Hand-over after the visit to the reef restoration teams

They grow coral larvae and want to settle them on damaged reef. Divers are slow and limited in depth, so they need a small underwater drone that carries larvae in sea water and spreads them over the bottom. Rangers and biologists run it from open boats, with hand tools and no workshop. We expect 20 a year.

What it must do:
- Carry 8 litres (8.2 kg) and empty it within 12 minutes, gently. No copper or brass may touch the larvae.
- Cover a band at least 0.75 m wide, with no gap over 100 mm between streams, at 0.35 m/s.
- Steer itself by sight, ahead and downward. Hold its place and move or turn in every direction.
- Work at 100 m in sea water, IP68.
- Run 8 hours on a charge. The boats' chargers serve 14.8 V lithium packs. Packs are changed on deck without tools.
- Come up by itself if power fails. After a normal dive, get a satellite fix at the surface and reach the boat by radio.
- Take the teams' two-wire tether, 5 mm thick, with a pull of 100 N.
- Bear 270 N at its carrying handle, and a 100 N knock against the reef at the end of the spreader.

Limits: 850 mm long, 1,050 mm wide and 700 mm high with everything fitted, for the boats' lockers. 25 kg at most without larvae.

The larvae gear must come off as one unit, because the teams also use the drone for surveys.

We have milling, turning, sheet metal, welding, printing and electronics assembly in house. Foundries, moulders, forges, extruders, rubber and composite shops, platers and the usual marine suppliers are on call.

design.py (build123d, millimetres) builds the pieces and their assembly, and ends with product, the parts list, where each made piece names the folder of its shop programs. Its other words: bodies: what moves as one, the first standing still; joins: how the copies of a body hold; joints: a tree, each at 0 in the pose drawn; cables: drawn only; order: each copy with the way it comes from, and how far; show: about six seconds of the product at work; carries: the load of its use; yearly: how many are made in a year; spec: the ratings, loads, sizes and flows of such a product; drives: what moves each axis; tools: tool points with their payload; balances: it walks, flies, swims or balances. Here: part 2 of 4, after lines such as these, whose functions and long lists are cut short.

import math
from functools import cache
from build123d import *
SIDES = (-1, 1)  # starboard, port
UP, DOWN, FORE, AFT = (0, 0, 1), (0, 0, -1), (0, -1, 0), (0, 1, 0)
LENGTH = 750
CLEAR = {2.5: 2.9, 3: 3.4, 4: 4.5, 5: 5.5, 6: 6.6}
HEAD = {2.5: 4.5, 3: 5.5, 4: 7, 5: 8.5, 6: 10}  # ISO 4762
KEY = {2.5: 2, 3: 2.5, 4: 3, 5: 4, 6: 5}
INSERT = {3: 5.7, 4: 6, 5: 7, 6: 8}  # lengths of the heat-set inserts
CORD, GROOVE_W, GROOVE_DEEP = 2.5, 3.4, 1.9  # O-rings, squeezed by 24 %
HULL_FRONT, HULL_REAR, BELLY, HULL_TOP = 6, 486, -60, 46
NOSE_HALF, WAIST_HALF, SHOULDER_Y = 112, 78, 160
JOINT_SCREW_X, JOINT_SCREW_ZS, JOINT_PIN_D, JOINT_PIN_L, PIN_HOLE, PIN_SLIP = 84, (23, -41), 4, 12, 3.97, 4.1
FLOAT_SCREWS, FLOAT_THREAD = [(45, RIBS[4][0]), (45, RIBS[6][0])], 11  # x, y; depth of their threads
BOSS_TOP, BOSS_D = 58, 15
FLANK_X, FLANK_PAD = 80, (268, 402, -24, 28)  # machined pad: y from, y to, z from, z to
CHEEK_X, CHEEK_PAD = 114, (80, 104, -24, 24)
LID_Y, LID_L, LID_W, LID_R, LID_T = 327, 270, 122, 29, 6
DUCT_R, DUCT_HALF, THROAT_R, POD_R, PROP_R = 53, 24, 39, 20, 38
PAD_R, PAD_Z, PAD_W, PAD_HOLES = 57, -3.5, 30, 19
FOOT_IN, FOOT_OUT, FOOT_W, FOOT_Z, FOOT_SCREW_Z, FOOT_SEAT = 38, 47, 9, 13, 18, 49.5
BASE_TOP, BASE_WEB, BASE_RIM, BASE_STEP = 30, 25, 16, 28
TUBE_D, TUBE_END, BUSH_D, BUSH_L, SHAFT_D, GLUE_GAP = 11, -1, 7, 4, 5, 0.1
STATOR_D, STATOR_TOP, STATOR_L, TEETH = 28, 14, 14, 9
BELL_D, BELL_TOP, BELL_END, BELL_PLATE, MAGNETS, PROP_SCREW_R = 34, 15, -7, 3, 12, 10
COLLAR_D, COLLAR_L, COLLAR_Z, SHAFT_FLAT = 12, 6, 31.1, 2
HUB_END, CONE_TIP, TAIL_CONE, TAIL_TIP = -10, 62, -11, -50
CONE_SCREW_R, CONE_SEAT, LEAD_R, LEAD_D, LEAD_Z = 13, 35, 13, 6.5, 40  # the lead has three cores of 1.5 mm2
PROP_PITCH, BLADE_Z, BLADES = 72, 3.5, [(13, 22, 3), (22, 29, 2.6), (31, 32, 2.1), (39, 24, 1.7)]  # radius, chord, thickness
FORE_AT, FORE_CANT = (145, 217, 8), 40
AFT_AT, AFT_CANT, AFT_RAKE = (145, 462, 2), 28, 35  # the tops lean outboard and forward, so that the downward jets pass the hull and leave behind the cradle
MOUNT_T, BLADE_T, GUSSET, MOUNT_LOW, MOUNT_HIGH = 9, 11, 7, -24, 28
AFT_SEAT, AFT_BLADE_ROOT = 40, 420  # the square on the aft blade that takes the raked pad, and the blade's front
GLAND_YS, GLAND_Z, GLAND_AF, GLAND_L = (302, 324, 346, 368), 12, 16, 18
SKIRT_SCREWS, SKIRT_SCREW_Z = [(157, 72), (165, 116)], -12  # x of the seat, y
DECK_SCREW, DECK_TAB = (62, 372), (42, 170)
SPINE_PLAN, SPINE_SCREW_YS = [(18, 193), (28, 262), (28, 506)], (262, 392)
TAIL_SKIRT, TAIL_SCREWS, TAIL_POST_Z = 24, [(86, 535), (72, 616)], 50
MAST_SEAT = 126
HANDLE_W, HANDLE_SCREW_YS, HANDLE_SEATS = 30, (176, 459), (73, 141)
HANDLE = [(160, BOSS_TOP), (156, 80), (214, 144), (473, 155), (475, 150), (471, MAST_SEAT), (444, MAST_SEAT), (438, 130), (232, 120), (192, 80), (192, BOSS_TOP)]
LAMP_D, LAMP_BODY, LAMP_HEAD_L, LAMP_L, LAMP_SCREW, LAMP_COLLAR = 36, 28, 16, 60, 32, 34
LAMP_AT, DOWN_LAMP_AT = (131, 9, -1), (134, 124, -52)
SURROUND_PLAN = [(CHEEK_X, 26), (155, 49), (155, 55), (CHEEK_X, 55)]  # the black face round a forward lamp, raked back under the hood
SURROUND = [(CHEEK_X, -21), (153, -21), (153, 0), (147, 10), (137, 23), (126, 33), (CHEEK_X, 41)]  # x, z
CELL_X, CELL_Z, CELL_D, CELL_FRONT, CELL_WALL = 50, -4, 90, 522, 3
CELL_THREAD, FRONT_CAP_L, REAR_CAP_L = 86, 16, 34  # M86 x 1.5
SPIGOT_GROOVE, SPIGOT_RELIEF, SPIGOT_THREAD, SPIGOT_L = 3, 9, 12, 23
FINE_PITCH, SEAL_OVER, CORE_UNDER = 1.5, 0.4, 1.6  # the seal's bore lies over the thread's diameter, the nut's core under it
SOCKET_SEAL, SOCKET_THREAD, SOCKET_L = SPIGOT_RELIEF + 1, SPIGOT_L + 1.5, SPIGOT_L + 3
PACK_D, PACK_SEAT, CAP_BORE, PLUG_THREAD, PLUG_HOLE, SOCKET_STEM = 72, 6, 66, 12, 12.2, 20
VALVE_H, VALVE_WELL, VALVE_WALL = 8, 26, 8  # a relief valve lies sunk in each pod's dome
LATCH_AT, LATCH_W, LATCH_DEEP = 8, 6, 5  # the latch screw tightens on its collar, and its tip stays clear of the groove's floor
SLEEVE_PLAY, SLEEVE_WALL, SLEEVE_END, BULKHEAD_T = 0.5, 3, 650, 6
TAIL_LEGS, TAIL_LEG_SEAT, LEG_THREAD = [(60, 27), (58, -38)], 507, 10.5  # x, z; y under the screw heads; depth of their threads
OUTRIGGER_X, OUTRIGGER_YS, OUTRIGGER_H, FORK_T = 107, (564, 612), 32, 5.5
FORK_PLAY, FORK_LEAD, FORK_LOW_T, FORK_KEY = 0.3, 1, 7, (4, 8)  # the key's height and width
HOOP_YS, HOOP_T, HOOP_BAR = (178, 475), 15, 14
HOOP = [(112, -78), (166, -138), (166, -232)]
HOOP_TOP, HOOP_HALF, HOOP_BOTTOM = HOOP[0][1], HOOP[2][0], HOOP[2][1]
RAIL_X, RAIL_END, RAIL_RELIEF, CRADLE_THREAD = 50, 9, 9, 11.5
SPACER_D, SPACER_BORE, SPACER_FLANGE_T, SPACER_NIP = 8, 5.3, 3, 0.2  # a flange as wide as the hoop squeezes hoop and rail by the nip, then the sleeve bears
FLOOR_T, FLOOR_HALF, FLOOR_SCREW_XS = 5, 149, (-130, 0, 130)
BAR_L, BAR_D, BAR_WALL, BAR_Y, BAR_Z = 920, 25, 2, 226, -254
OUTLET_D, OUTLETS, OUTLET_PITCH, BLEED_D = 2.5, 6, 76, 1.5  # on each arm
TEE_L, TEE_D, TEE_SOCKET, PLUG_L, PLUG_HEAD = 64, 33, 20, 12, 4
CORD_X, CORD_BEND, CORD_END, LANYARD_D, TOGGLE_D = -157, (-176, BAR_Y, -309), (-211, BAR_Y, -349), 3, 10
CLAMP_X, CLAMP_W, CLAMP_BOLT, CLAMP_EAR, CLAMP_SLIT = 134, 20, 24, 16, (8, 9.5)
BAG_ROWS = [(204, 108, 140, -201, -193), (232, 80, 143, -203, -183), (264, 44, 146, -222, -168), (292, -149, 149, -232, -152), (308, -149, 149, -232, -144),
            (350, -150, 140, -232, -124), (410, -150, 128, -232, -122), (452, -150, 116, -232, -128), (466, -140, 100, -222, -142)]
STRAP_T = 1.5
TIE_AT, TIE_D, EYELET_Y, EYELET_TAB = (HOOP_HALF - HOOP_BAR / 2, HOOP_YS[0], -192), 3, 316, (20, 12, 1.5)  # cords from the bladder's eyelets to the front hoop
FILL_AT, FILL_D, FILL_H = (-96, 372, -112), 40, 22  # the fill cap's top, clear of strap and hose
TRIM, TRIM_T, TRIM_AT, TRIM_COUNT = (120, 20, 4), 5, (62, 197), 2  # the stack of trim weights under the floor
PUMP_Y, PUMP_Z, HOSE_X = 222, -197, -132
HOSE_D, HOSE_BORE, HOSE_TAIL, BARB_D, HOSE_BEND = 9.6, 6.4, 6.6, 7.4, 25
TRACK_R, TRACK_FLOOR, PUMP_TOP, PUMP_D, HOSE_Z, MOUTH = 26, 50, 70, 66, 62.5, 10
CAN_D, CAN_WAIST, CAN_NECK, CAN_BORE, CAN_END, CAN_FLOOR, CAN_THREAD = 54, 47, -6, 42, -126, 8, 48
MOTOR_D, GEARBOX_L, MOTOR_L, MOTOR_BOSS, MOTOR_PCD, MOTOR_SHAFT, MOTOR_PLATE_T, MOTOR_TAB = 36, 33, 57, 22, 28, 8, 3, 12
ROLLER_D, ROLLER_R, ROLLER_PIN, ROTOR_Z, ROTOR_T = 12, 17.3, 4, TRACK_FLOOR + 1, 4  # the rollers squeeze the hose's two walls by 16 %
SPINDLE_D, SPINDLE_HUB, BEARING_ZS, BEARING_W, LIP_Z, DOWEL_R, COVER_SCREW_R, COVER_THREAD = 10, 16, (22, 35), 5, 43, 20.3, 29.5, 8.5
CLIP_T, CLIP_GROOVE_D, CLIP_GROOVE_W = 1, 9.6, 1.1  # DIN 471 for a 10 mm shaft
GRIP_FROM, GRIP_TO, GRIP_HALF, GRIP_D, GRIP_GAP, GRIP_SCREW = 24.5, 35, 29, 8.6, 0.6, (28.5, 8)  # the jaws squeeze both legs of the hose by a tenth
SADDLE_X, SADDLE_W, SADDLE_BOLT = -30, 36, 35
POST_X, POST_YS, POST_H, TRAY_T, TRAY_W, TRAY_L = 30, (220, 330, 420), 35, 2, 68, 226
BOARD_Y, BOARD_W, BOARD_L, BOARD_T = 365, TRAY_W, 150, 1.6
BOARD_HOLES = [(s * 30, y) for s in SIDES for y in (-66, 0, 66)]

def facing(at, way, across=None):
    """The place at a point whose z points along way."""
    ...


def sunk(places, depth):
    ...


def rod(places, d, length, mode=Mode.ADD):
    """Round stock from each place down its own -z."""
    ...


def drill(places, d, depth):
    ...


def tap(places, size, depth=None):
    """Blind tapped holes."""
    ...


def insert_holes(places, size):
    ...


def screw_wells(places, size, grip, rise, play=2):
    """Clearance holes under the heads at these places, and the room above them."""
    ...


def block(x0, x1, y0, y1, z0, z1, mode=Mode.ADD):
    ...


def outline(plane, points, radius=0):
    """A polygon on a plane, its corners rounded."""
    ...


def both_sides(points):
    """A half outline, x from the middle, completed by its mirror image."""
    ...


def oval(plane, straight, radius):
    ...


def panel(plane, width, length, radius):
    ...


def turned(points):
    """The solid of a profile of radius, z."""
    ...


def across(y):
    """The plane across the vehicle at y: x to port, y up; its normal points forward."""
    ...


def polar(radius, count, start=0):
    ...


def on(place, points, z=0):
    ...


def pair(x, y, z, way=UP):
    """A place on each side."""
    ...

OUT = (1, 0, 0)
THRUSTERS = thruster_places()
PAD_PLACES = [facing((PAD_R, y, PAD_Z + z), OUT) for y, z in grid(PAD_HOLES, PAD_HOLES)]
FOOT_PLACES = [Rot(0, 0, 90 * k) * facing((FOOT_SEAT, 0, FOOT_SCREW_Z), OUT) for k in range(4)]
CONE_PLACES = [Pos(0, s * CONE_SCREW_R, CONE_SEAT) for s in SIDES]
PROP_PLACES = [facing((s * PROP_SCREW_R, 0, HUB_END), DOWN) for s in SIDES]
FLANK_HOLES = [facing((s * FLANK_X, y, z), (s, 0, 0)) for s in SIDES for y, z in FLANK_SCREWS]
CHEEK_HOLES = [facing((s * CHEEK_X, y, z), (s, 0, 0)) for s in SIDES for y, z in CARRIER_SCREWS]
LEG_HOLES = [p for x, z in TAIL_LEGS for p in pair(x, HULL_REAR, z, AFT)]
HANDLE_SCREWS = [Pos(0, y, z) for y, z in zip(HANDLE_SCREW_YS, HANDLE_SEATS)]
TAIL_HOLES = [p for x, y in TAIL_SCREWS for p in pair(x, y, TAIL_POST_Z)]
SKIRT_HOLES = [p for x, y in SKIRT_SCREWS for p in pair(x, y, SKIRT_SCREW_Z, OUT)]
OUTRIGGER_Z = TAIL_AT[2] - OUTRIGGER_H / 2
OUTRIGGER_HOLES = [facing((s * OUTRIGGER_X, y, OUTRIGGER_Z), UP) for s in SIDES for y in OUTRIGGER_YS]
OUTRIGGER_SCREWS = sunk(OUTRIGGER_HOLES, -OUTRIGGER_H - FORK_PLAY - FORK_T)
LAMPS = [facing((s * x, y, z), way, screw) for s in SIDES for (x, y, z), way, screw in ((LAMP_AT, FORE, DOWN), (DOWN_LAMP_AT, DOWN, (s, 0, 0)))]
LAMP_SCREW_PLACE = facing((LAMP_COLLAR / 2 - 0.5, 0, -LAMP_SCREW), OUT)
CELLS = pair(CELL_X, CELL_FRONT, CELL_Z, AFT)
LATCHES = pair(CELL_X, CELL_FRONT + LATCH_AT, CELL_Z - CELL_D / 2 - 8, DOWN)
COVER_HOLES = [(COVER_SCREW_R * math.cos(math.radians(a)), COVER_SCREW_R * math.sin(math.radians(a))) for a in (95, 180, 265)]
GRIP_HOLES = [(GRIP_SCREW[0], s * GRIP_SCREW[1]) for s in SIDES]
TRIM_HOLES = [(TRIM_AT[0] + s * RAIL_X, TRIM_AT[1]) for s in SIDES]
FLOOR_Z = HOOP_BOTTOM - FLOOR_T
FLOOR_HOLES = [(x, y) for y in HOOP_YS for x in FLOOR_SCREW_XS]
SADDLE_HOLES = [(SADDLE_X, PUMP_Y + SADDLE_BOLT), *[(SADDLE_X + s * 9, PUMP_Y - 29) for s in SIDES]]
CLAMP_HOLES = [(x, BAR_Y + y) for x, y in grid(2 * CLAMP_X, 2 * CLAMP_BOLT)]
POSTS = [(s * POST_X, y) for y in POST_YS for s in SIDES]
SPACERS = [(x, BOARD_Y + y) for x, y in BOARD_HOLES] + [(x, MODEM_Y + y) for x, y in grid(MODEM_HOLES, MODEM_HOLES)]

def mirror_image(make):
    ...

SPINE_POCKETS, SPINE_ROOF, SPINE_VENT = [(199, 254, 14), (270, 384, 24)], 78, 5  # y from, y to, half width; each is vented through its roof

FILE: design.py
def make_handle():
    with BuildPart() as handle:
        with BuildSketch(Plane.YZ) as side:
            Polygon(*reversed(HANDLE), align=None)
            fillet([v for v in side.vertices() if 200 < v.X < 240], 14)
        extrude(amount=HANDLE_W / 2, both=True)
        grip = [e for e in handle.edges() if abs(e.center().X) > HANDLE_W / 2 - 0.1 and BOSS_TOP < e.center().Z and e.center().Y < HANDLE[5][0]]
        chamfer(grip, 4)
        screw_wells(HANDLE_SCREWS, 6, HANDLE_SEATS[0] - BOSS_TOP, 60, play=3)
        block(-6.4, 6.4, HANDLE[1][0], HANDLE_SCREW_YS[0], 92, MAST_SEAT, Mode.SUBTRACT)  # squares the sloping mouth of the well
    return handle.part


# Rigid closed-cell foam of 0.2 g/cm3 that bears 20 bar: on nose and hull, in the spine, on the tail frame, and between its sleeves
# With the payload and two trim weights it floats level and 1.5 N light in sea water, its centre of buoyancy 17 above its centre of mass. A weight is worth 0.8 N,
# and paring the foam does the rest. Without the cradle, ten weights go on its front threads and three on its rear ones.
FOAM_T, THIN_FOAM_T, FOAM_SCREW_HOLE = 20, 10, 8
FOAM_PLAN = [(32, 262), (54, 262), (106, 304), (108, 394), (78, 398), (64, 422), (64, 484), (32, 484)]
UPPER_FOAM_PLAN = [(32, 410), (59, 410), (64, 440), (64, 484), (32, 484)]
# The tail floats stand back from the middle, so that a spanner swings on the tether's gland
TAIL_FOAM_PLAN = [(6, 508), (25, 508), (25, 490), (68, 490), (76, 516), (76, 546), (106, 546), (94, 604), (62, 604), (62, 636), (50, 652), (6, 652)]
UPPER_TAIL_FOAM_PLAN = [(6, 508), (33, 508), (33, 490), (68, 490), (68, 540), (62, 584), (52, 610), (6, 616)]
NOSE_FOAM_PLAN = [(55, 94), (76, 132), (76, 158), (0, 158)]
BROW_FOAM_PLAN = [(66, 40), (92, 90), (92, 158), (77, 158), (77, 132), (56, 93)]
CENTRE_FOAM_PLAN = [(56, 196), (56, 261), (31, 261), (31, 414)]
SLEEVE_R = CELL_D / 2 + SLEEVE_PLAY + SLEEVE_WALL
SLEEVE_TOP = CELL_Z + SLEEVE_R
THICK_FOAM_T = 25
WEDGE_HALF, WEDGE_ROOT, WEDGE_SLICES = 32, 24, (3, 5)  # below and above; the gap below leaves the vent plug in reach
STERN_FOAM, STERN_FOAM_HOLE = [(12, -58), (48, -58), (48, -28), (69, -22), (69, 12), (50, 17), (50, 44), (18, 44), (18, 10), (12, 2)], 28  # x, z


def make_foam(plan, *bosses, thickness=FOAM_T):
    with BuildPart() as foam:
        extrude(outline(Plane.XY, plan, 4), amount=thickness, dir=UP)
        if bosses:
            drill(on(Pos(), bosses, thickness), BOSS_D + 5, thickness)
    return foam.part


def make_float():
    """Two screws hold it, so that it comes off for a spanner on the flank's glands; they tighten on sleeves, which spare the foam."""
    with BuildPart() as foam:
        add(make_foam(FOAM_PLAN, DECK_SCREW))
        drill(on(Pos(), FLOAT_SCREWS, FOAM_T), FOAM_SCREW_HOLE, FOAM_T)
    return foam.part


def make_upper_float():
    return make_foam(UPPER_FOAM_PLAN)


def make_brow_float():
    return make_foam(both_sides(BROW_FOAM_PLAN), thickness=THIN_FOAM_T)


def make_centre_float():
    return make_foam(both_sides(CENTRE_FOAM_PLAN), *[(0, y) for y in SPINE_SCREW_YS], thickness=THIN_FOAM_T)


def make_spine_float():
    """Fills the spine's large pocket, and stops short of its vent."""
    y0, y1, half = SPINE_POCKETS[1]
    return make_foam(both_sides([(half - 0.5, y0 + 0.5), (half - 0.5, y1 - 2 * SPINE_VENT + 2)]))

def make_tail_float():
    return make_foam(TAIL_FOAM_PLAN)


def make_upper_tail_float():
    return make_foam(UPPER_TAIL_FOAM_PLAN)


def make_nose_float():
    return make_foam(both_sides(NOSE_FOAM_PLAN))


def make_stern_float():
    """Lies on the tail frame's bulkhead, round a pod's plug, and comes off with the frame."""
    with BuildPart() as foam:
        extrude(outline(Plane.XY, STERN_FOAM, 4), amount=THICK_FOAM_T, dir=UP)
        drill([Pos(CELL_X, CELL_Z, THICK_FOAM_T)], STERN_FOAM_HOLE, THICK_FOAM_T)
    return foam.part


def make_wedge_float():
    """A slice of the wedge between the sleeves; y runs from the plane of their axes."""
    with BuildPart() as foam:
        with BuildSketch():
            with Locations((0, WEDGE_ROOT)):
                Rectangle(2 * WEDGE_HALF, SLEEVE_R - WEDGE_ROOT, align=(Align.CENTER, Align.MIN))
            with GridLocations(2 * CELL_X, 0, 2, 1):
                Circle(SLEEVE_R + GLUE_GAP, mode=Mode.SUBTRACT)
        extrude(amount=THICK_FOAM_T)
    return foam.part


# ---------------------------------------------------------------- thruster

def bullet(z0, z1):
    """A cone with a round nose, from the pod's radius at z0 to its tip at z1."""
    with BuildPart() as cone:
        with BuildSketch(Plane.XZ):
            with BuildLine():
                Bezier((POD_R, z0), (POD_R, z0 + 0.55 * (z1 - z0)), (0.35 * POD_R, z1), (0, z1))
                Polyline((0, z1), (0, z0), (POD_R, z0))
            make_face()
        revolve(axis=Axis.Z)
    return cone.part


def strut(radius, z0, z1, thick):
    with BuildSketch(Plane.YZ.offset(radius)) as foil:
        with Locations((0, (z0 + z1) / 2)):
            SlotOverall(z1 - z0, thick, rotation=90)
    return foil.sketch.face()


def make_duct():
    """The nozzle, with the tail cone on four struts."""
    with BuildPart() as duct:
        with BuildSketch(Plane.XZ):
            with BuildLine():
                ThreePointArc((DUCT_R - 2.5, DUCT_HALF), (DUCT_R - 0.6, DUCT_HALF - 3), (DUCT_R, DUCT_HALF - 7))
                ThreePointArc((DUCT_R, DUCT_HALF - 7), (DUCT_R - 0.7, -4), (DUCT_R - 3.5, -DUCT_HALF))
                Line((DUCT_R - 3.5, -DUCT_HALF), (DUCT_R - 6, -DUCT_HALF))
                ThreePointArc((DUCT_R - 6, -DUCT_HALF), (THROAT_R + 1.6, -12), (THROAT_R, 0))
                Line((THROAT_R, 0), (THROAT_R, 10))
                ThreePointArc((THROAT_R, 10), (THROAT_R + 1.6, 18), (DUCT_R - 6, DUCT_HALF))
                Line((DUCT_R - 6, DUCT_HALF), (DUCT_R - 2.5, DUCT_HALF))
            make_face()
        revolve(axis=Axis.Z)
        add(bullet(TAIL_CONE, TAIL_TIP))
        blade = Solid.make_loft([strut(14, -25, -13, 2.4).outer_wire(), strut(47.5, -22, -13, 2.4).outer_wire()])
        with PolarLocations(0, 4, 45):
            add(blade)
        add(turned([(0, TAIL_CONE), (POD_R - 4, TAIL_CONE), (POD_R - 7, TAIL_CONE - 16), (0, TAIL_TIP + 8)]), mode=Mode.SUBTRACT)  # hollow, over the propeller's screws
        extrude(panel(Plane.YZ.offset(PAD_R).shift_origin((PAD_R, 0, PAD_Z)), PAD_W, PAD_W, 5), amount=-11)
        insert_holes(PAD_PLACES, 3)
        for k in range(4):
            with Locations(Rot(0, 0, 90 * k)):
                block(FOOT_IN - 1, FOOT_OUT, -FOOT_W / 2 - 0.2, FOOT_W / 2 + 0.2, FOOT_Z, DUCT_HALF + 1, Mode.SUBTRACT)
        screw_wells(FOOT_PLACES, 3, 4, 4, play=1)
    return duct.part


def make_motor_base():
    """Carries the stator and the bushes on its tube, which is machined outside and reamed through; it hangs in the duct by four arms."""
    with BuildPart() as base:
        add(turned([(BUSH_D / 2, TUBE_END), (TUBE_D / 2, TUBE_END), (TUBE_D / 2, STATOR_TOP), (TUBE_D / 2 + 2, STATOR_TOP), (TUBE_D / 2 + 2, BASE_WEB), (POD_R - 2.5, BASE_WEB),
                    (POD_R - 2.5, BASE_RIM), (POD_R, BASE_RIM), (POD_R, BASE_STEP), (POD_R - 2, BASE_STEP), (POD_R - 2, BASE_TOP), (BUSH_D / 2, BASE_TOP)]))
        arm = Solid.make_loft([strut(POD_R - 1.5, BASE_RIM + 0.5, BASE_STEP - 0.5, 3.6).outer_wire(), strut(FOOT_IN + 1, FOOT_Z + 0.5, DUCT_HALF - 1.5, 3.6).outer_wire()])
        for k in range(4):
            with Locations(Rot(0, 0, 90 * k)):
                add(arm)
                block(FOOT_IN, FOOT_OUT, -FOOT_W / 2, FOOT_W / 2, FOOT_Z, DUCT_HALF - 1)
        rod(sunk(CONE_PLACES, CONE_SEAT - BASE_WEB), 8, 6)
        drill(sunk(CONE_PLACES, CONE_SEAT - BASE_TOP), 2.3, 10)
        drill(sunk(FOOT_PLACES, FOOT_SEAT - FOOT_OUT), 2.3, 8)
        drill([Pos(LEAD_R + 1, 0, BASE_TOP)], LEAD_D + 2, BASE_TOP - BASE_WEB)
        block(LEAD_R + 1, POD_R, -LEAD_D / 2, LEAD_D / 2, BASE_STEP, BASE_TOP, Mode.SUBTRACT)
    return base.part


def make_nose_cone():
    with BuildPart() as cone:
        add(bullet(BASE_STEP + 4, CONE_TIP))
        rod([Pos(0, 0, BASE_STEP + 4)], 2 * POD_R, 3.8)
        drill([Pos(0, 0, BASE_TOP)], 2 * POD_R - 3.6, 3)
        drill([Pos(0, 0, COLLAR_Z + COLLAR_L + 3)], COLLAR_D + 4, 12)  # room for the collar
        screw_wells(CONE_PLACES, 3, 6, 30, play=1)
        for s in SIDES:
            block(-3.2, 3.2, s * CONE_SCREW_R, s * POD_R, CONE_SEAT, CONE_TIP, Mode.SUBTRACT)
        block(LEAD_R - 3.5, POD_R, -7, 7, BASE_TOP, LEAD_Z + 3, Mode.SUBTRACT)  # the lead leaves toward the pad
    return cone.part


def make_propeller(hand):
    """Three blades on a hub that fits over the magnet bell."""
    sections = []
    for radius, chord, thick in BLADES:
        with BuildSketch(Plane.YZ.offset(radius).shift_origin((radius, 0, BLADE_Z))) as foil:
            Ellipse(chord / 2, thick / 2, rotation=hand * math.degrees(math.atan2(PROP_PITCH, 2 * math.pi * max(radius, POD_R))))
        sections.append(foil.sketch.face().outer_wire())
    blade = Solid.make_loft(sections)
    with BuildPart() as prop:
        rod([Pos(0, 0, BELL_TOP)], 2 * POD_R, BELL_TOP - HUB_END)
        with PolarLocations(0, 3):
            add(blade)
        rod([Pos(0, 0, 30)], 2 * PROP_R, 60, Mode.INTERSECT)
        drill([Pos(0, 0, BELL_TOP)], BELL_D + 0.4, BELL_TOP - BELL_END)
        drill(PROP_PLACES, CLEAR[3], 4)
    return prop.part


def make_right_propeller():
    return make_propeller(1)


def make_left_propeller():
    return make_propeller(-1)


@cache
def make_port_flank_mount():
    """Lies on the hull's side pad, and holds a canted thruster on the blade at each end."""
    x0, x1 = FLANK_X, FLANK_X + MOUNT_T
    fore, aft = THRUSTERS[1], THRUSTERS[3]

    def corners(seat, width):
        spots = [(seat * Pos(t, 0, s * width / 2)).position for t, s in ((0, -1), (0, 1), (BLADE_T, 1), (BLADE_T, -1))]
        return [(p.X, p.Z) for p in spots]

    pad = Pos(PAD_R, 0, PAD_Z)
    aft_seat = aft * pad * Rot(AFT_RAKE, 0, 0)
    f, (top, low, _, back) = corners(fore * pad, PAD_W + 2), corners(aft_seat, AFT_SEAT)
    aft_end = aft_seat.position.Y + AFT_SEAT / 2
    with BuildPart() as mount:
        block(x0, x1, FLANK_PAD[0] - 12, FLANK_PAD[1] + 12, MOUNT_LOW, MOUNT_HIGH)
        extrude(outline(across(FORE_AT[1] - PAD_W / 2), [(x0, 14), (x1, 14), *f[:3], (x0, MOUNT_LOW)]), amount=FLANK_PAD[0] - FORE_AT[1] + PAD_W / 2, dir=AFT)
        extrude(outline(across(aft_end), [(x0, low[1]), low, top, back, (x0, back[1] - (back[0] - x0))]), amount=aft_end - AFT_BLADE_ROOT, dir=FORE)
        extrude(outline(Plane.XY.offset(5), [(x0, 380), (x1, 380), (x1 + GUSSET, 396), (x1 + GUSSET, 424), (x1, 438), (x0, 438)]), amount=30, dir=UP)  # gusset ahead of the aft blade
        extrude(outline(Plane.XY.offset(MOUNT_LOW), [(x1, 286), (118, 302), (118, 368), (x1, 384)]), amount=20, dir=UP)  # shelf that guards the penetrators
        extrude(oval(Plane.YZ.offset(x0).shift_origin((x0, sum(GLAND_YS) / 4, GLAND_Z)), GLAND_YS[-1] - GLAND_YS[0], 11), amount=MOUNT_T, mode=Mode.SUBTRACT)
        screw_wells(sunk(FLANK_HOLES[4:], -MOUNT_T), 4, MOUNT_T, GUSSET)
        screw_wells(sunk([t * p for t in (fore, aft) for p in PAD_PLACES], -6), 3, 6, 25, play=1)
    return mount.part


def make_starboard_flank_mount():
    with BuildPart() as mount:
        add(mirror_image(make_port_flank_mount))
    return mount.part


def fork_key(s, play=0):
    """The tapered key at the back of a fork, which lines the outrigger up with its bolts."""
    (high, wide), x, y = FORK_KEY, OUTRIGGER_X - 7, sum(OUTRIGGER_YS) / 2
    side = [(x - 3, wide / 2 + play), (x, wide / 2 + play), (x + high + play, wide / 4 + play)]
    return outline(Plane.XY.offset(OUTRIGGER_Z), [*[(s * u, y - v) for u, v in side], *[(s * u, y + v) for u, v in reversed(side)]])


def make_outrigger():
    """Toes a tail thruster out; turned over, it serves the other side."""
    place, (y0, y1) = THRUSTERS[5], OUTRIGGER_YS
    face = [(place * Pos(PAD_R, 0, PAD_Z + s * (PAD_W / 2 + 2))).position for s in (1, -1)]
    with BuildPart() as part:
        plan = [(OUTRIGGER_X - 7, y0 - 7), (OUTRIGGER_X + 6, y0 - 7), *[(p.X, p.Y) for p in face], (OUTRIGGER_X + 5, y1 + 7), (OUTRIGGER_X - 7, y1 + 7)]
        extrude(outline(Plane.XY.offset(OUTRIGGER_Z), plan, 1.5), amount=OUTRIGGER_H, dir=UP)
        extrude(fork_key(1, FORK_PLAY), amount=OUTRIGGER_H, dir=UP, mode=Mode.SUBTRACT)
        drill(sunk(OUTRIGGER_HOLES[2:], -OUTRIGGER_H), CLEAR[4], OUTRIGGER_H)
        screw_wells(sunk([place * p for p in PAD_PLACES], -6), 3, 6, 30, play=1)
    return part.part


@cache
def make_port_lamp_carrier():
    """Holds the forward and the downward lamp, and takes the screws of the hood's skirt."""
    ahead, down = LAMPS[2:]
    x0 = CHEEK_X
    with BuildPart() as carrier:
        rod(sunk([ahead, down], LAMP_HEAD_L), LAMP_COLLAR, 30)
        block(x0, x0 + 7, CHEEK_PAD[0], CHEEK_PAD[1] + 8, -22, 22)
        block(x0, LAMP_AT[0], LAMP_AT[1] + LAMP_HEAD_L + 14, CHEEK_PAD[0], -17, 6)
        extrude(panel(Plane.XY.offset(-36).shift_origin((DOWN_LAMP_AT[0], DOWN_LAMP_AT[1] + 1, -36)), 40, 48, 10), amount=30)
        x, y = SKIRT_SCREWS[0]
        block(x0, x, y - 6, y + 8, -21, SKIRT_SCREW_Z + 6)
        x, y = SKIRT_SCREWS[1]
        block(DOWN_LAMP_AT[0], x, y - 6, y + 6, SKIRT_SCREW_Z - 6, SKIRT_SCREW_Z + 6)
        with BuildPart():
            extrude(outline(across(0), SURROUND), amount=LAMP_L, dir=AFT)
            extrude(outline(Plane.XY, SURROUND_PLAN), amount=HULL_TOP, both=True, mode=Mode.INTERSECT)
        drill([ahead, down], LAMP_BODY + 0.4, LAMP_L + 16)
        insert_holes(SKIRT_HOLES[1::2], 4)
        screw_wells([p * LAMP_SCREW_PLACE for p in (ahead, down)], 3, 5, 15, play=1)
        screw_wells(sunk(CHEEK_HOLES[2:], -7), 4, 7, 20)
    return carrier.part


def make_starboard_lamp_carrier():
    with BuildPart() as carrier:
        add(mirror_image(make_port_lamp_carrier))
    return carrier.part


# ---------------------------------------------------------------- tail and battery pods

def make_tail_frame():
    """Two sleeves that guide the battery pods onto their plugs; it carries the tail thrusters and the tail cover."""
    bore, front = CELL_D + 2 * SLEEVE_PLAY, CELL_FRONT - BULKHEAD_T
    outer = bore + 2 * SLEEVE_WALL
    with BuildPart() as frame:
        rod(pair(CELL_X, SLEEVE_END, CELL_Z, AFT), outer, SLEEVE_END - front)
        block(-CELL_X, CELL_X, front, SLEEVE_END, CELL_Z - 14, CELL_Z - 10)
        block(-CELL_X, CELL_X, front, SLEEVE_END, CELL_Z + 6, CELL_Z + 10)
        rod(sunk(LEG_HOLES, HULL_REAR - CELL_FRONT), 16, CELL_FRONT - HULL_REAR)
        for s in SIDES:
            (xa, za), (xb, zb) = TAIL_LEGS
            extrude(outline(across(HULL_REAR), [(s * (xa + 4), za), (s * (WAIST_HALF - 3), za - 12), (s * (WAIST_HALF - 3), zb + 12), (s * (xb + 4), zb), (s * (xb + 2), zb + 4), (s * (WAIST_HALF - 7), zb + 14),
                                                (s * (WAIST_HALF - 7), za - 14), (s * (xa + 2), za - 4)]), amount=front - HULL_REAR, dir=AFT)
            y0, y1 = OUTRIGGER_YS
            tip, back, low, top = OUTRIGGER_X + 7, OUTRIGGER_X - 7, OUTRIGGER_Z - FORK_LOW_T, OUTRIGGER_Z + OUTRIGGER_H + FORK_PLAY  # the fork
            fork = [(80, low - 17), (back, low), (tip, low), (tip, OUTRIGGER_Z - FORK_LEAD), (tip - FORK_LEAD, OUTRIGGER_Z), (back, OUTRIGGER_Z), (back, top),
                    (tip - FORK_LEAD, top), (tip, top + FORK_LEAD), (tip, top + FORK_T), (back, top + FORK_T), (72, top + 18)]
            extrude(outline(across(y0 - 7), [(s * x, z) for x, z in fork]), amount=y1 - y0 + 14, dir=AFT)
            extrude(fork_key(s), amount=OUTRIGGER_H + FORK_PLAY, dir=UP)
            block(s * (CELL_X - 9), s * (CELL_X + 9), front, SLEEVE_END, SLEEVE_TOP - SLEEVE_WALL, SLEEVE_TOP)  # flat for the float
        for x, y in TAIL_SCREWS:
            rod(pair(x, y, TAIL_POST_Z), 13, TAIL_POST_Z - 12)
            for s in SIDES:
                block(s * CELL_X, s * x, y - 6.5, y + 6.5, 12, SLEEVE_TOP)
        rod(LATCHES, 14, 9)
        drill(pair(CELL_X, SLEEVE_END, CELL_Z, AFT), bore, SLEEVE_END - CELL_FRONT)
        with Locations(*pair(CELL_X, SLEEVE_END, CELL_Z, AFT)):
            Cone(bore / 2, bore / 2 + 1.2, 3, align=(Align.CENTER, Align.CENTER, Align.MAX), mode=Mode.SUBTRACT)
        drill(CELLS, 34, BULKHEAD_T)
        screw_wells(sunk(LEG_HOLES, HULL_REAR - TAIL_LEG_SEAT), 5, TAIL_LEG_SEAT - HULL_REAR, CELL_FRONT - TAIL_LEG_SEAT)
        insert_holes(TAIL_HOLES, 4)
        drill(OUTRIGGER_SCREWS, CLEAR[4], FORK_T + FORK_PLAY + OUTRIGGER_H + FORK_LOW_T)
        insert_holes(LATCHES, 5)
    return frame.part


def spigot(thread, z, way):
    """Radius and z of a screwed spigot, from its shoulder at z to its tip. The O-ring lies behind the thread, and never passes the nut's."""
    bore, relief = (thread + SEAL_OVER) / 2, thread / 2 - 1.1
    r, root = bore - 0.05, bore - GROOVE_DEEP
    steps = [(r, 0), (r, SPIGOT_GROOVE), (root, SPIGOT_GROOVE), (root, SPIGOT_GROOVE + GROOVE_W), (r, SPIGOT_GROOVE + GROOVE_W), (r, SPIGOT_RELIEF), (relief, SPIGOT_RELIEF),
             (relief, SPIGOT_THREAD), (thread / 2, SPIGOT_THREAD), (thread / 2, SPIGOT_L - 1), (thread / 2 - 1, SPIGOT_L)]
    return [(radius, z + way * along) for radius, along in steps]


def socket(thread, z, way):
    """The bore that takes such a spigot, from its mouth at z inward: lead-in, the seal's bore, the thread and its core."""
    bore, core = (thread + SEAL_OVER) / 2, (thread - CORE_UNDER) / 2
    steps = [(bore + 0.6, 0), (bore, 1.5), (bore, SOCKET_SEAL), (thread / 2, SOCKET_SEAL), (thread / 2, SOCKET_THREAD), (core, SOCKET_THREAD), (core, SOCKET_L)]
    return [(radius, z + way * along) for radius, along in steps]


CELL_TUBE_L = LENGTH - CELL_FRONT - FRONT_CAP_L - REAR_CAP_L
PACK_L = CELL_TUBE_L - 2 * (SPIGOT_L - PACK_SEAT) - 0.4
VALVE_SEAT = VALVE_H - REAR_CAP_L
FRONT_FLOOR, REAR_FLOOR = 12 - FRONT_CAP_L, VALVE_SEAT + VALVE_WALL
CAP_NOSE = [(CELL_D / 2 - 1.5, -FRONT_CAP_L), (CELL_D / 2, 1.5 - FRONT_CAP_L)]
LATCH_GROOVE = [LATCH_AT - FRONT_CAP_L + s * LATCH_W / 2 for s in SIDES]


def pod_bore(z, way):
    """From a mouth inward; behind the thread the wall is thinned, to keep the tail light."""
    r = (CELL_THREAD + SEAL_OVER) / 2
    return [*socket(CELL_THREAD, z, way), (r, z + way * SOCKET_L)]


def make_pod_tube():
    with BuildPart() as tube:
        add(turned([(CELL_D / 2, 0), *pod_bore(0, 1), *reversed(pod_bore(CELL_TUBE_L, -1)), (CELL_D / 2, CELL_TUBE_L)]))
    return tube.part


def cap_hollow(floor):
    """From the spigot's tip: the seat of the cell pack, and the room behind it."""
    return [(PACK_D / 2 + 0.2, SPIGOT_L), (PACK_D / 2 + 0.2, SPIGOT_L - PACK_SEAT), (CAP_BORE / 2, SPIGOT_L - PACK_SEAT), (CAP_BORE / 2, floor)]


def make_pod_front_cap():
    """Its shoulder lies on z = 0; the latch screw enters its groove."""
    r, (z0, z1) = CELL_D / 2, LATCH_GROOVE
    latch = [(r, z0), (r - LATCH_DEEP, z0), (r - LATCH_DEEP, z1), (r, z1)]
    with BuildPart() as cap:
        add(turned([(PLUG_HOLE / 2, -FRONT_CAP_L), *CAP_NOSE, *latch, (r, 0), *spigot(CELL_THREAD, 0, 1), *cap_hollow(FRONT_FLOOR), (PLUG_HOLE / 2, FRONT_FLOOR)]))
    return cap.part


DOME_R = 30


def make_pod_rear_cap():
    r = CELL_D / 2
    with BuildPart() as cap:
        add(turned([(0, -REAR_CAP_L), (r, -REAR_CAP_L), (r, 0), *spigot(CELL_THREAD, 0, 1), *cap_hollow(REAR_FLOOR), (0, REAR_FLOOR)]))
        fillet(cap.edges().group_by(Axis.Z)[0], DOME_R)
        drill([Pos(0, 0, VALVE_SEAT)], VALVE_WELL, VALVE_H)
        drill([Pos(0, 0, REAR_FLOOR)], 10, VALVE_WALL)  # M10 for the relief valve
    return cap.part


# ---------------------------------------------------------------- cradle, bladder and spreader

HOOP_INNER = [(HOOP[0][0] - 6, HOOP_TOP - HOOP_BAR), (HOOP_HALF - HOOP_BAR, HOOP[1][1] - 5), (HOOP_HALF - HOOP_BAR, HOOP_BOTTOM + HOOP_BAR)]
HOOP_OUTER_R, HOOP_INNER_R, ACCESS_D, FLOOR_PILOT = 3, 5, 9, 3.3
SPACER_SLIP, SPACER_SEAT = SPACER_D + 0.2, SPACER_D - 0.1  # a sleeve is free in the hoop; its seat in the rail only keeps it in place while the cradle is off
# places, diameter, depth; the second pair lets screw and driver through to the first
HOOP_DRILLS = [(pair(RAIL_X, HOOP_TOP, HOOP_T / 2, AFT), SPACER_SLIP, HOOP_BAR), (pair(RAIL_X, HOOP_BOTTOM, HOOP_T / 2, FORE), ACCESS_D, HOOP_BAR),
               ([facing((x, HOOP_BOTTOM, HOOP_T / 2), FORE) for x in FLOOR_SCREW_XS], FLOOR_PILOT, HOOP_BAR)]


def make_hoop():
    """Lies flat as it is routed: y is the vehicle's z."""
    with BuildPart() as hoop:
        extrude(outline(Plane.XY, both_sides(HOOP), HOOP_OUTER_R), amount=HOOP_T, dir=UP)
        extrude(outline(Plane.XY, both_sides(HOOP_INNER), HOOP_INNER_R), amount=HOOP_T, dir=UP, mode=Mode.SUBTRACT)
        for holes in HOOP_DRILLS:
            drill(*holes)
    return hoop.part


RAIL = [(HOOP_YS[0] - RAIL_END, HOOP_TOP), (HOOP_YS[1] + RAIL_END, HOOP_TOP), (HOOP_YS[1] + RAIL_END, BELLY), (HOOP_YS[1] - RAIL_END, BELLY), (HOOP_YS[1] - RAIL_END - 3, BELLY - RAIL_RELIEF),
        (HOOP_YS[0] + RAIL_END + 3, BELLY - RAIL_RELIEF), (HOOP_YS[0] + RAIL_END, BELLY), (HOOP_YS[0] - RAIL_END, BELLY)]
RAIL_R, RAIL_HOLES = 5, [facing((y, BELLY, HOOP_T / 2), AFT) for y in HOOP_YS]


def make_rail():
    """Bridges the lid between the hoops. It lies flat: x is the vehicle's y, y its z."""
    with BuildPart() as rail:
        with BuildSketch() as side:
            Polygon(*RAIL, align=None)
            fillet([v for v in side.vertices() if abs(v.Y - BELLY + RAIL_RELIEF) < 0.1], RAIL_R)
        extrude(amount=HOOP_T)
        drill(RAIL_HOLES, SPACER_SEAT, BELLY - HOOP_TOP)
    return rail.part


SPACER_L = BELLY - HOOP_TOP + HOOP_BAR - SPACER_NIP
SPACER = [(SPACER_D / 2 - 0.5, SPACER_L), (SPACER_D / 2, SPACER_L - 1), (SPACER_D / 2, 0), (HOOP_T / 2, 0), (HOOP_T / 2, -SPACER_FLANGE_T)]


def make_cradle_spacer():
    """A flanged sleeve; the hoop lies on its flange at z = 0."""
    with BuildPart() as spacer:
        add(turned([(SPACER_BORE / 2, SPACER_L), *SPACER, (SPACER_BORE / 2, -SPACER_FLANGE_T)]))
    return spacer.part


FLOOR_Y, FLOOR_L, FLOOR_R = sum(HOOP_YS) / 2, HOOP_YS[1] - HOOP_YS[0] + HOOP_T + 4, 6
DRAINS, DRAIN = [(x, 385) for x in (-96, -32, 32, 96)], (24, 110, 10)
FLOOR_DRILLS = [(FLOOR_HOLES + SADDLE_HOLES, CLEAR[4]), (CLAMP_HOLES + TRIM_HOLES, CLEAR[5]), ([(s * RAIL_X, y) for s in SIDES for y in HOOP_YS], ACCESS_D)]
HOSE_TURN_Y, HOSE_LEVEL_X = 284, -96  # the hose dips through the floor ahead of the bladder, and runs level to the tee
HOSE_SLOT_AT, HOSE_SLOT = ((HOSE_X + HOSE_LEVEL_X) / 2, HOSE_TURN_Y), (36, 16, 6)


def make_floor():
    with BuildPart() as floor:
        with BuildSketch():
            with Locations((0, FLOOR_Y)):
                RectangleRounded(2 * FLOOR_HALF, FLOOR_L, FLOOR_R)
            for points, d in FLOOR_DRILLS:
                with Locations(*points):
                    Circle(d / 2, mode=Mode.SUBTRACT)
            with Locations(*DRAINS):
                RectangleRounded(*DRAIN, mode=Mode.SUBTRACT)
            with Locations(HOSE_SLOT_AT):
                RectangleRounded(*HOSE_SLOT, mode=Mode.SUBTRACT)
        extrude(amount=FLOOR_T)
    return floor.part


def make_trim_weight():
    """Its holes also match the cradle's threads in the hull."""
    with BuildPart() as weight:
        with BuildSketch():
            RectangleRounded(*TRIM)
            with GridLocations(2 * RAIL_X, 0, 2, 1):
                Circle(CLEAR[5] / 2, mode=Mode.SUBTRACT)
        extrude(amount=TRIM_T)
    return weight.part


ARM_START = TEE_L / 2 - TEE_SOCKET
ARM_L = BAR_L / 2 - PLUG_HEAD - ARM_START
OUTLET_PLACES = [facing((0, -BAR_D / 2, (k + 0.5) * OUTLET_PITCH + 6 - ARM_START), FORE) for k in range(OUTLETS)]
BLEED = facing((0, BAR_D / 2, ARM_L - PLUG_L - 4), AFT)  # on top, lets the air out as it dives


def make_spreader_arm():
    """25 mm PVC pressure pipe along z; the outlets look along -y."""
    with BuildPart() as arm:
        with BuildSketch():
            Circle(BAR_D / 2)
            Circle(BAR_D / 2 - BAR_WALL, mode=Mode.SUBTRACT)
        extrude(amount=ARM_L)
        drill(OUTLET_PLACES, OUTLET_D, 2 * BAR_WALL)
        drill([BLEED], BLEED_D, 2 * BAR_WALL)
    return arm.part


PLUG = [(0, PLUG_HEAD), (BAR_D / 2 - 2, PLUG_HEAD), (BAR_D / 2, PLUG_HEAD - 2), (BAR_D / 2, 0), (BAR_D / 2 - BAR_WALL - 0.05, 0), (BAR_D / 2 - BAR_WALL - 0.05, 1 - PLUG_L), (BAR_D / 2 - BAR_WALL - 1.05, -PLUG_L), (0, -PLUG_L)]


def make_bar_plug():
    with BuildPart() as plug:
        add(turned(PLUG))
    return plug.part


CLAMP_R = FLOOR_Z - BAR_Z

def make_bar_clamp():
    """A slit collar round the bar. Two bolts hold it under the floor, and the rear one draws it shut."""
    end, low, (z0, z1) = CLAMP_BOLT + 8, CLAMP_R - CLAMP_EAR, CLAMP_SLIT
    with BuildPart() as clamp:
        with BuildSketch(Plane.YZ):
            Circle(CLAMP_R)
            Polygon((-end, low), (end, low), (end, CLAMP_R), (-end, CLAMP_R), align=None)
            Circle(BAR_D / 2, mode=Mode.SUBTRACT)
            Polygon((0, z0), (end, z0), (end, z1), (0, z1), align=None, mode=Mode.SUBTRACT)
        extrude(amount=CLAMP_W / 2, both=True)
        drill([Pos(0, s * CLAMP_BOLT, CLAMP_R) for s in SIDES], CLEAR[5], CLAMP_EAR)
    return clamp.part


SADDLE_EAR = 12  # top of the ear above the pump's axis


def make_pump_saddle():
    """A slit collar on the cradle's floor, round the pump's can."""
    low, r = HOOP_BOTTOM - PUMP_Z, CAN_WAIST / 2 + 5
    with BuildPart() as saddle:
        with BuildSketch(Plane.YZ):
            Circle(r)
            Polygon((-SADDLE_BOLT, low), (SADDLE_BOLT + 6, low), (SADDLE_BOLT + 6, SADDLE_EAR), (0, SADDLE_EAR), (-r + 2, -8), (-SADDLE_BOLT, low + 12), align=None)
            Circle(CAN_WAIST / 2, mode=Mode.SUBTRACT)
            Polygon((0, 0), (50, 0), (50, 1.5), (0, 1.5), align=None, mode=Mode.SUBTRACT)
        extrude(amount=SADDLE_W / 2, both=True)
        drill([Pos(0, SADDLE_BOLT, SADDLE_EAR)], CLEAR[4], SADDLE_EAR - low)
        insert_holes([facing((x - SADDLE_X, y - PUMP_Y, low), DOWN) for x, y in SADDLE_HOLES[1:]], 4)
    return saddle.part


def bag_section(y, x0, x1, z0, z1, inset=0):
    """Full at the bottom, where it lies on the floor, and crowned above."""
    x0, x1, z0, z1 = x0 + inset, x1 - inset, z0 + inset, z1 - inset
    x, waist = (x0 + x1) / 2, z0 + 0.3 * (z1 - z0)
    quarter = lambda side, z, full: Edge.make_bezier((side, waist), (side, waist + full * (z - waist)), (x + full * (side - x), z), (x, z))
    return across(y) * Face(Wire([quarter(x0, z1, 1), quarter(x1, z1, 0.7), quarter(x1, z0, 0.98), quarter(x0, z0, 0.98)]))


HOSE_R = TRACK_R - HOSE_D / 2
SPOUT_AT, SPOUT_L = (HOSE_X, 274, PUMP_Z + HOSE_R), 12
SPOUT = facing(SPOUT_AT, FORE, OUT)


def hose_tail():
    """A barbed tail along z; the tie sits behind the barb."""
    return turned([(0, 0), (HOSE_TAIL / 2, 0), (HOSE_TAIL / 2, 8), (BARB_D / 2, 8), (HOSE_BORE / 2 - 0.2, SPOUT_L), (0, SPOUT_L)])


def make_bladder():
    with BuildPart() as bag:
        loft([bag_section(*row) for row in BAG_ROWS], ruled=True)
        rod([SPOUT], 20, 30)
        rod([Pos(*FILL_AT)], FILL_D, FILL_H)
        add(SPOUT * hose_tail())
        (x, _, z), (length, height, thick) = TIE_AT, EYELET_TAB
        for s in SIDES:  # eyelets in the side seams
            extrude(panel(across(EYELET_Y).shift_origin((s * (x + (height - length) / 2), EYELET_Y, z)), length, height, 4), amount=thick)
        drill(pair(x, EYELET_Y, z, AFT), TIE_D + 1, thick)
        rows = [(BAG_ROWS[0][0] + 1, *BAG_ROWS[0][1:]), *BAG_ROWS[1:-1], (BAG_ROWS[-1][0] - 1, *BAG_ROWS[-1][1:])]
        loft([bag_section(*row, 1.5) for row in rows], ruled=True, mode=Mode.SUBTRACT)
        drill([SPOUT * Pos(0, 0, SPOUT_L)], 4.5, 50)
    return bag.part


def make_bladder_tie():
    """Hitched round an upright of the front hoop, whose middle is the origin, and knotted behind an eyelet."""
    reach, slack, knot = EYELET_Y - TIE_AT[1], TIE_D + 0.6, TIE_D + 0.5
    hitch = panel(Plane.XY, HOOP_BAR + slack, HOOP_T + slack, 2.5).face().outer_wire()
    with BuildPart() as tie:
        with BuildSketch(Plane(origin=hitch @ 0, z_dir=hitch % 0)):
            Circle(TIE_D / 2)
        sweep(path=hitch)
        rod([facing((0, reach + knot, 0), AFT)], TIE_D - 0.2, reach + knot - (HOOP_T + slack) / 2)
        with Locations((0, reach + math.sqrt(knot ** 2 - (TIE_D + 1) ** 2 / 4), 0)):
            Sphere(knot)
    return tie.part


def make_strap():
    """Webbing round the bladder and the floor."""
    def loop(y, x0, x1, z0, z1, grow):
        upper = [e for e in bag_section(y, x0, x1, z0, z1, -grow).edges() if e.center().Z > (z0 + z1) / 2]
        ends = sorted((v for v in Wire(upper).vertices() if abs(v.X) > FLOOR_HALF - 1), key=lambda v: v.X)
        under = [ends[0], (ends[0].X, y, FLOOR_Z - grow), (ends[1].X, y, FLOOR_Z - grow), ends[1]]
        return Face(Wire([*upper, *Wire.make_polygon([Vector(p) for p in under], close=False).edges()]))

    with BuildPart() as strap:
        loft([loop(*row, STRAP_T) for row in BAG_ROWS[3:5]], ruled=True)
        loft([loop(*row, 0) for row in BAG_ROWS[3:5]], ruled=True, mode=Mode.SUBTRACT)
    return strap.part


# ---------------------------------------------------------------- pump

PUMP_SHOULDER = MOTOR_PLATE_T + SPIGOT_L
BEARING_SEAT, LIP_SEAT, DOWEL_D, DOWEL_DEEP = 18.92, 21.95, 1.95, 3.5  # two 6800 bearings, a 10 x 22 x 7 seal and 2 mm dowels are pressed in
BEARING_Z, LAND_Z, CLIP_Z = BEARING_ZS[0], BEARING_ZS[0] + BEARING_W, BEARING_ZS[1] + BEARING_W
# A land stands between the bearings. The sea's 79 N on the spindle pass by the circlip and the outer bearing into it
MOTOR_BORES = [(17.5, MOTOR_PLATE_T), (17.5, 7), (11, 7), (11, BEARING_Z - 1), (BEARING_SEAT / 2 + 0.5, BEARING_Z - 1), (BEARING_SEAT / 2, BEARING_Z), (BEARING_SEAT / 2, LAND_Z), (8, LAND_Z), (8, BEARING_ZS[1])]
TRACK_BORES = [(TRACK_R, PUMP_TOP), (TRACK_R, TRACK_FLOOR), (LIP_SEAT / 2 + 0.4, TRACK_FLOOR), (LIP_SEAT / 2, TRACK_FLOOR - 0.8), (LIP_SEAT / 2, LIP_Z),
               (BEARING_SEAT / 2 + 0.4, LIP_Z), (BEARING_SEAT / 2, LIP_Z - 0.8), (BEARING_SEAT / 2, BEARING_ZS[1])]
HEAD_DOWEL = facing((DOWEL_R, 0, MOTOR_PLATE_T), DOWN)
SPINDLE_SCREW_Z = 15
KEY_HOLE = [facing((CAN_THREAD / 2 + 1, 0, SPINDLE_SCREW_Z), OUT)], CLEAR[4], 16  # lets the spindle's set screw and its key in, on the dry side of the can's seal


def make_pump_head():
    """Bearing housing and roller track in one; the hose enters and leaves by the mouth on +x."""
    r = PUMP_D / 2
    with BuildPart() as head:
        add(turned([*MOTOR_BORES, *reversed(TRACK_BORES), (r, PUMP_TOP), (r, PUMP_SHOULDER), *spigot(CAN_THREAD, PUMP_SHOULDER, -1)]))
        block(0, r, -TRACK_R, TRACK_R, TRACK_FLOOR, PUMP_TOP, Mode.SUBTRACT)
        block(MOUTH, r, -r, r, TRACK_FLOOR, PUMP_TOP, Mode.SUBTRACT)
        tap(on(Pos(), COVER_HOLES, PUMP_TOP) + on(Pos(), GRIP_HOLES, TRACK_FLOOR), 3, COVER_THREAD)
        drill([HEAD_DOWEL], DOWEL_D, DOWEL_DEEP + 1)
        drill(*KEY_HOLE)
    return head.part


GRIP_SEAT = PUMP_TOP - 1


def make_hose_jaw(z0, z1):
    """Closes the head's mouth, and holds both legs of the hose against the rollers' drag."""
    with BuildPart() as jaw:
        block(GRIP_FROM, GRIP_TO, -GRIP_HALF, GRIP_HALF, z0, z1)
        fillet(jaw.edges().filter_by(Axis.Z), 2)
        drill([facing((GRIP_TO, s * HOSE_R, HOSE_Z), OUT) for s in SIDES], GRIP_D, GRIP_TO - GRIP_FROM)
        drill(on(Pos(), GRIP_HOLES, z1), CLEAR[3], z1 - z0)
    return jaw.part


def make_hose_seat():
    return make_hose_jaw(TRACK_FLOOR, HOSE_Z - GRIP_GAP / 2)


def make_hose_clamp():
    return make_hose_jaw(HOSE_Z + GRIP_GAP / 2, GRIP_SEAT)


CAN_MOUTH = PUMP_SHOULDER - 0.3
CAN_HEEL = [(CAN_WAIST / 2 - 2, CAN_END), (CAN_WAIST / 2, CAN_END + 2), (CAN_WAIST / 2, CAN_NECK - (CAN_D - CAN_WAIST) / 2), (CAN_D / 2, CAN_NECK)]
CAN_CORE = CAN_THREAD - CORE_UNDER
CAN_BORES = [*socket(CAN_THREAD, CAN_MOUTH, -1)[:-1], (CAN_CORE / 2, 0), (CAN_BORE / 2, 0), (CAN_BORE / 2, CAN_END + CAN_FLOOR)]


def make_pump_can():
    """Screws onto the head, and clamps the motor plate against it. It turns about the motor's lead, whose gland is fitted afterwards."""
    with BuildPart() as can:
        add(turned([(5, CAN_END), *CAN_HEEL, (CAN_D / 2, CAN_MOUTH), *CAN_BORES, (5, CAN_END + CAN_FLOOR)]))
    return can.part


MOTOR_PLATE_D = CAN_CORE - 0.4
MOTOR_HOLES = polar(MOTOR_PCD / 2, 4, 45)
PLATE_DRILLS = [(MOTOR_HOLES, 3.2), ([(DOWEL_R, 0)], 2.1)]


def make_motor_plate():
    with BuildPart() as plate:
        with BuildSketch():
            Circle(MOTOR_PLATE_D / 2)
            Circle(MOTOR_BOSS / 2 + 0.1, mode=Mode.SUBTRACT)
            for points, d in PLATE_DRILLS:
                with Locations(*points):
                    Circle(d / 2, mode=Mode.SUBTRACT)
        extrude(amount=MOTOR_PLATE_T)
    return plate.part


SPINDLE_FOOT, SPINDLE_TOP, SPINDLE_SOCKET, SPINDLE_FLAT, SPINDLE_FLAT_L, ROTOR_SCREW_Z = 4, PUMP_TOP - 2, 17, 4, 6, PUMP_TOP - 8
SPINDLE_SLIP, SPINDLE_PRESS, SOCKET_D = SPINDLE_D - 0.04, SPINDLE_D + 0.006, MOTOR_SHAFT + 0.04  # k5 under the 6800 bearings
SPINDLE = [(0, SPINDLE_TOP), (SPINDLE_D / 2 - 1, SPINDLE_TOP), (SPINDLE_SLIP / 2, SPINDLE_TOP - 2), (SPINDLE_SLIP / 2, CLIP_Z + 2), (SPINDLE_PRESS / 2, CLIP_Z + 1.5), (SPINDLE_PRESS / 2, BEARING_Z),
           (6, BEARING_Z), (6, BEARING_Z - 1), (SPINDLE_HUB / 2, BEARING_Z - 3), (SPINDLE_HUB / 2, SPINDLE_FOOT)]
SPINDLE_SCREW = facing((SPINDLE_HUB / 2, 0, SPINDLE_SCREW_Z), OUT)


def make_spindle():
    """Carries the rotor through two ball bearings and the lip seal."""
    with BuildPart() as spindle:
        add(turned([*SPINDLE, (0, SPINDLE_FOOT)]))
        add(make_ring(CLIP_GROOVE_D, SPINDLE_HUB, CLIP_Z, CLIP_Z + CLIP_GROOVE_W), mode=Mode.SUBTRACT)
        drill([facing((0, 0, SPINDLE_FOOT), DOWN)], SOCKET_D, SPINDLE_SOCKET)
        drill([SPINDLE_SCREW], 4, SPINDLE_HUB / 2)
        block(SPINDLE_FLAT, SPINDLE_D, -5, 5, ROTOR_SCREW_Z - SPINDLE_FLAT_L / 2, ROTOR_SCREW_Z + SPINDLE_FLAT_L / 2, Mode.SUBTRACT)
    return spindle.part


ROTOR_D, ROTOR_HUB = 45, 20
ROLLERS = polar(ROLLER_R, 3, 60)
ROLLER_Z = ROTOR_Z + ROTOR_T + 0.2
ROLLER_L = PUMP_TOP - ROLLER_Z - 0.3
ROTOR = [(ROTOR_HUB / 2 - 0.5, SPINDLE_TOP), (ROTOR_HUB / 2, SPINDLE_TOP - 0.5), (ROTOR_HUB / 2, ROTOR_Z + ROTOR_T), (ROTOR_D / 2, ROTOR_Z + ROTOR_T), (ROTOR_D / 2, ROTOR_Z)]
ROTOR_PINS, ROTOR_SCREW = on(Pos(), ROLLERS, ROTOR_Z + ROTOR_T), facing((ROTOR_HUB / 2, 0, ROTOR_SCREW_Z), OUT)


def make_pump_rotor():
    with BuildPart() as rotor:
        add(turned([(SPINDLE_D / 2, SPINDLE_TOP), *ROTOR, (SPINDLE_D / 2, ROTOR_Z)]))
        drill(ROTOR_PINS, PIN_HOLE, ROTOR_T)
        drill([ROTOR_SCREW], 4, ROTOR_HUB / 2)
    return rotor.part


ROLLER_BORE = ROLLER_PIN + 0.2
ROLLER = [(ROLLER_D / 2 - 0.5, ROLLER_L), (ROLLER_D / 2, ROLLER_L - 0.5), (ROLLER_D / 2, 0)]


def make_roller():
    with BuildPart() as roller:
        add(turned([(ROLLER_BORE / 2, ROLLER_L), *ROLLER, (ROLLER_BORE / 2, 0)]))
    return roller.part


COVER_T = 3


def make_pump_cover():
    with BuildPart() as cover:
        with BuildSketch():
            Circle(PUMP_D / 2 + 1)
            with Locations((GRIP_FROM, 0)):  # leaves the hose clamp's screws free
                Rectangle(PUMP_D, PUMP_D, align=(Align.MIN, Align.CENTER), mode=Mode.SUBTRACT)
            with Locations(*COVER_HOLES):
                Circle(CLEAR[3] / 2, mode=Mode.SUBTRACT)
        extrude(amount=COVER_T)
    return cover.part


BARB_END = TEE_D / 2 + 16
TEE_TAIL = facing((0, BARB_END - SPOUT_L, 0), AFT, OUT)


def make_hose():
    """From the bladder's spout round the pump's track, and down through the floor to the bar's tee."""
    start, upper, lower = SPOUT_AT, (HOSE_X, PUMP_Y, PUMP_Z + HOSE_R), (HOSE_X, PUMP_Y, PUMP_Z - HOSE_R)
    with BuildPart() as hose:
        with BuildLine() as path:
            Line(start, upper)
            ThreePointArc(upper, (HOSE_X, PUMP_Y - HOSE_R, PUMP_Z), lower)
            FilletPolyline(lower, (HOSE_X, HOSE_TURN_Y, lower[2]), (HOSE_LEVEL_X, HOSE_TURN_Y, BAR_Z), (0, HOSE_TURN_Y, BAR_Z), (0, BAR_Y + BARB_END - SPOUT_L, BAR_Z), radius=HOSE_BEND)
        with BuildSketch(Plane(origin=start, z_dir=FORE)):
            Circle(HOSE_D / 2)
            Circle(HOSE_BORE / 2, mode=Mode.SUBTRACT)
        sweep(path=path.wire())
    return hose.part


def make_lanyard():
    """Tied round the bar; it hangs with its ball toggle."""
    start = (CORD_X, BAR_Y, BAR_Z - BAR_D / 2 - LANYARD_D + 0.5)
    with BuildPart() as lanyard:
        with BuildLine() as path:
            ThreePointArc(start, CORD_BEND, CORD_END)
        with BuildSketch(Plane(origin=start, z_dir=path.line % 0)):
            Circle(LANYARD_D / 2 - 0.1)
        sweep(path=path.wire())
        with Locations(facing((CORD_X, BAR_Y, BAR_Z), OUT, UP)):
            Torus((BAR_D + LANYARD_D) / 2, LANYARD_D / 2)
        with Locations(start):
            Sphere(LANYARD_D - 0.6)
        with Locations(CORD_END):
            Sphere(TOGGLE_D / 2)
    return lanyard.part


def make_tee():
    """Bought: two 25 mm solvent sockets along x, and a hose tail."""
    with BuildPart() as tee:
        rod([facing((TEE_L / 2, 0, 0), OUT)], TEE_D, TEE_L)
        rod([TEE_TAIL], 14, 12)
        add(TEE_TAIL * hose_tail())
        drill(pair(TEE_L / 2, 0, 0, OUT), BAR_D + 0.1, TEE_SOCKET)
        drill([facing((TEE_L / 2, 0, 0), OUT)], BAR_D - 2 * BAR_WALL, TEE_L)
        drill([facing((0, BARB_END, 0), AFT)], 4.5, BARB_END)
    return tee.part


# ---------------------------------------------------------------- electronics

TRAY_CUTS = [((x, y - LID_Y), CLEAR[3]) for x, y in POSTS] + [((x, y - LID_Y), 4.2) for x, y in SPACERS]
TRAY_SLOTS, TRAY_SLOT = [(0, y - LID_Y) for y in (256, 330, 398)], (38, 44, 6)


def make_tray():
    with BuildPart() as tray:
        with BuildSketch():
            RectangleRounded(TRAY_W, TRAY_L, 6)
            for at, d in TRAY_CUTS:
                with Locations(at):
                    Circle(d / 2, mode=Mode.SUBTRACT)
            with Locations(*TRAY_SLOTS):
                RectangleRounded(*TRAY_SLOT, mode=Mode.SUBTRACT)
        extrude(amount=TRAY_T)
    return tray.part


def make_power_board():
    with BuildPart() as board:
        with BuildSketch():
            Rectangle(BOARD_W, BOARD_L)
            with Locations(*BOARD_HOLES):
                Circle(1.6, mode=Mode.SUBTRACT)
        extrude(amount=BOARD_T)
    return board.part


# ---------------------------------------------------------------- bought parts

def hexagon(across_flats, z0, z1, mode=Mode.ADD):
    with BuildSketch(Plane.XY.offset(z0)) as sketch:
        RegularPolygon(across_flats / 2, 6, major_radius=False)
    extrude(sketch.sketch, amount=z1 - z0, mode=mode)


def shank(d, length):
    return [(d / 2, 0), (d / 2, 0.12 * d - length), (0.38 * d, -length), (0, -length)]


@cache
def make_cap_screw(d, length):
    """ISO 4762"""
    r = HEAD[d] / 2
    with BuildPart() as screw:
        add(turned([(0, d), (0.9 * r, d), (r, 0.9 * d), (r, 0), *shank(d, length)]))
        hexagon(KEY[d], 0.45 * d, d, Mode.SUBTRACT)
    return screw.part


@cache
def make_button_screw(d, length):
    """ISO 7380"""
    r, k = 0.95 * d, 0.55 * d
    with BuildPart() as screw:
        add(turned([(0, k), (0.45 * r, k), (0.9 * r, 0.4 * k), (r, 0.15 * k), (r, 0), *shank(d, length)]))
        hexagon({2.5: 1.5, 3: 2, 4: 2.5, 5: 3}[d], 0.4 * k, k, Mode.SUBTRACT)
    return screw.part


@cache
def make_tapping_screw(d, length):
    r, k = 0.95 * d, 0.83 * d
    with BuildPart() as screw:
        add(turned([(0, k), (0.65 * r, k), (r, 0.58 * k), (r, 0), (d / 2, 0), (d / 2, 0.8 * d - length), (0.1 * d, -length), (0, -length)]))
        for turn in (0, 90):
            with Locations(Pos(0, 0, k) * Rot(0, 0, turn)):
                Box(d, 0.2 * d, k, mode=Mode.SUBTRACT)
    return screw.part


@cache
def make_set_screw(d, length):
    """ISO 4026"""
    with BuildPart() as screw:
        add(turned([(0, 0), *shank(d, length)]))
        hexagon(d / 2, -0.39 * length, 0, Mode.SUBTRACT)
    return screw.part


@cache
def make_ring(bore, outside, z0, z1):
    """Washers, inserts, clinch standoffs and bearing rings."""
    with BuildPart() as ring:
        rod([Pos(0, 0, z1)], outside, z1 - z0)
        drill([Pos(0, 0, z1)], bore, z1 - z0)
    return ring.part


def make_insert(d):
    return make_ring(d, d + 1, -INSERT[d], 0)
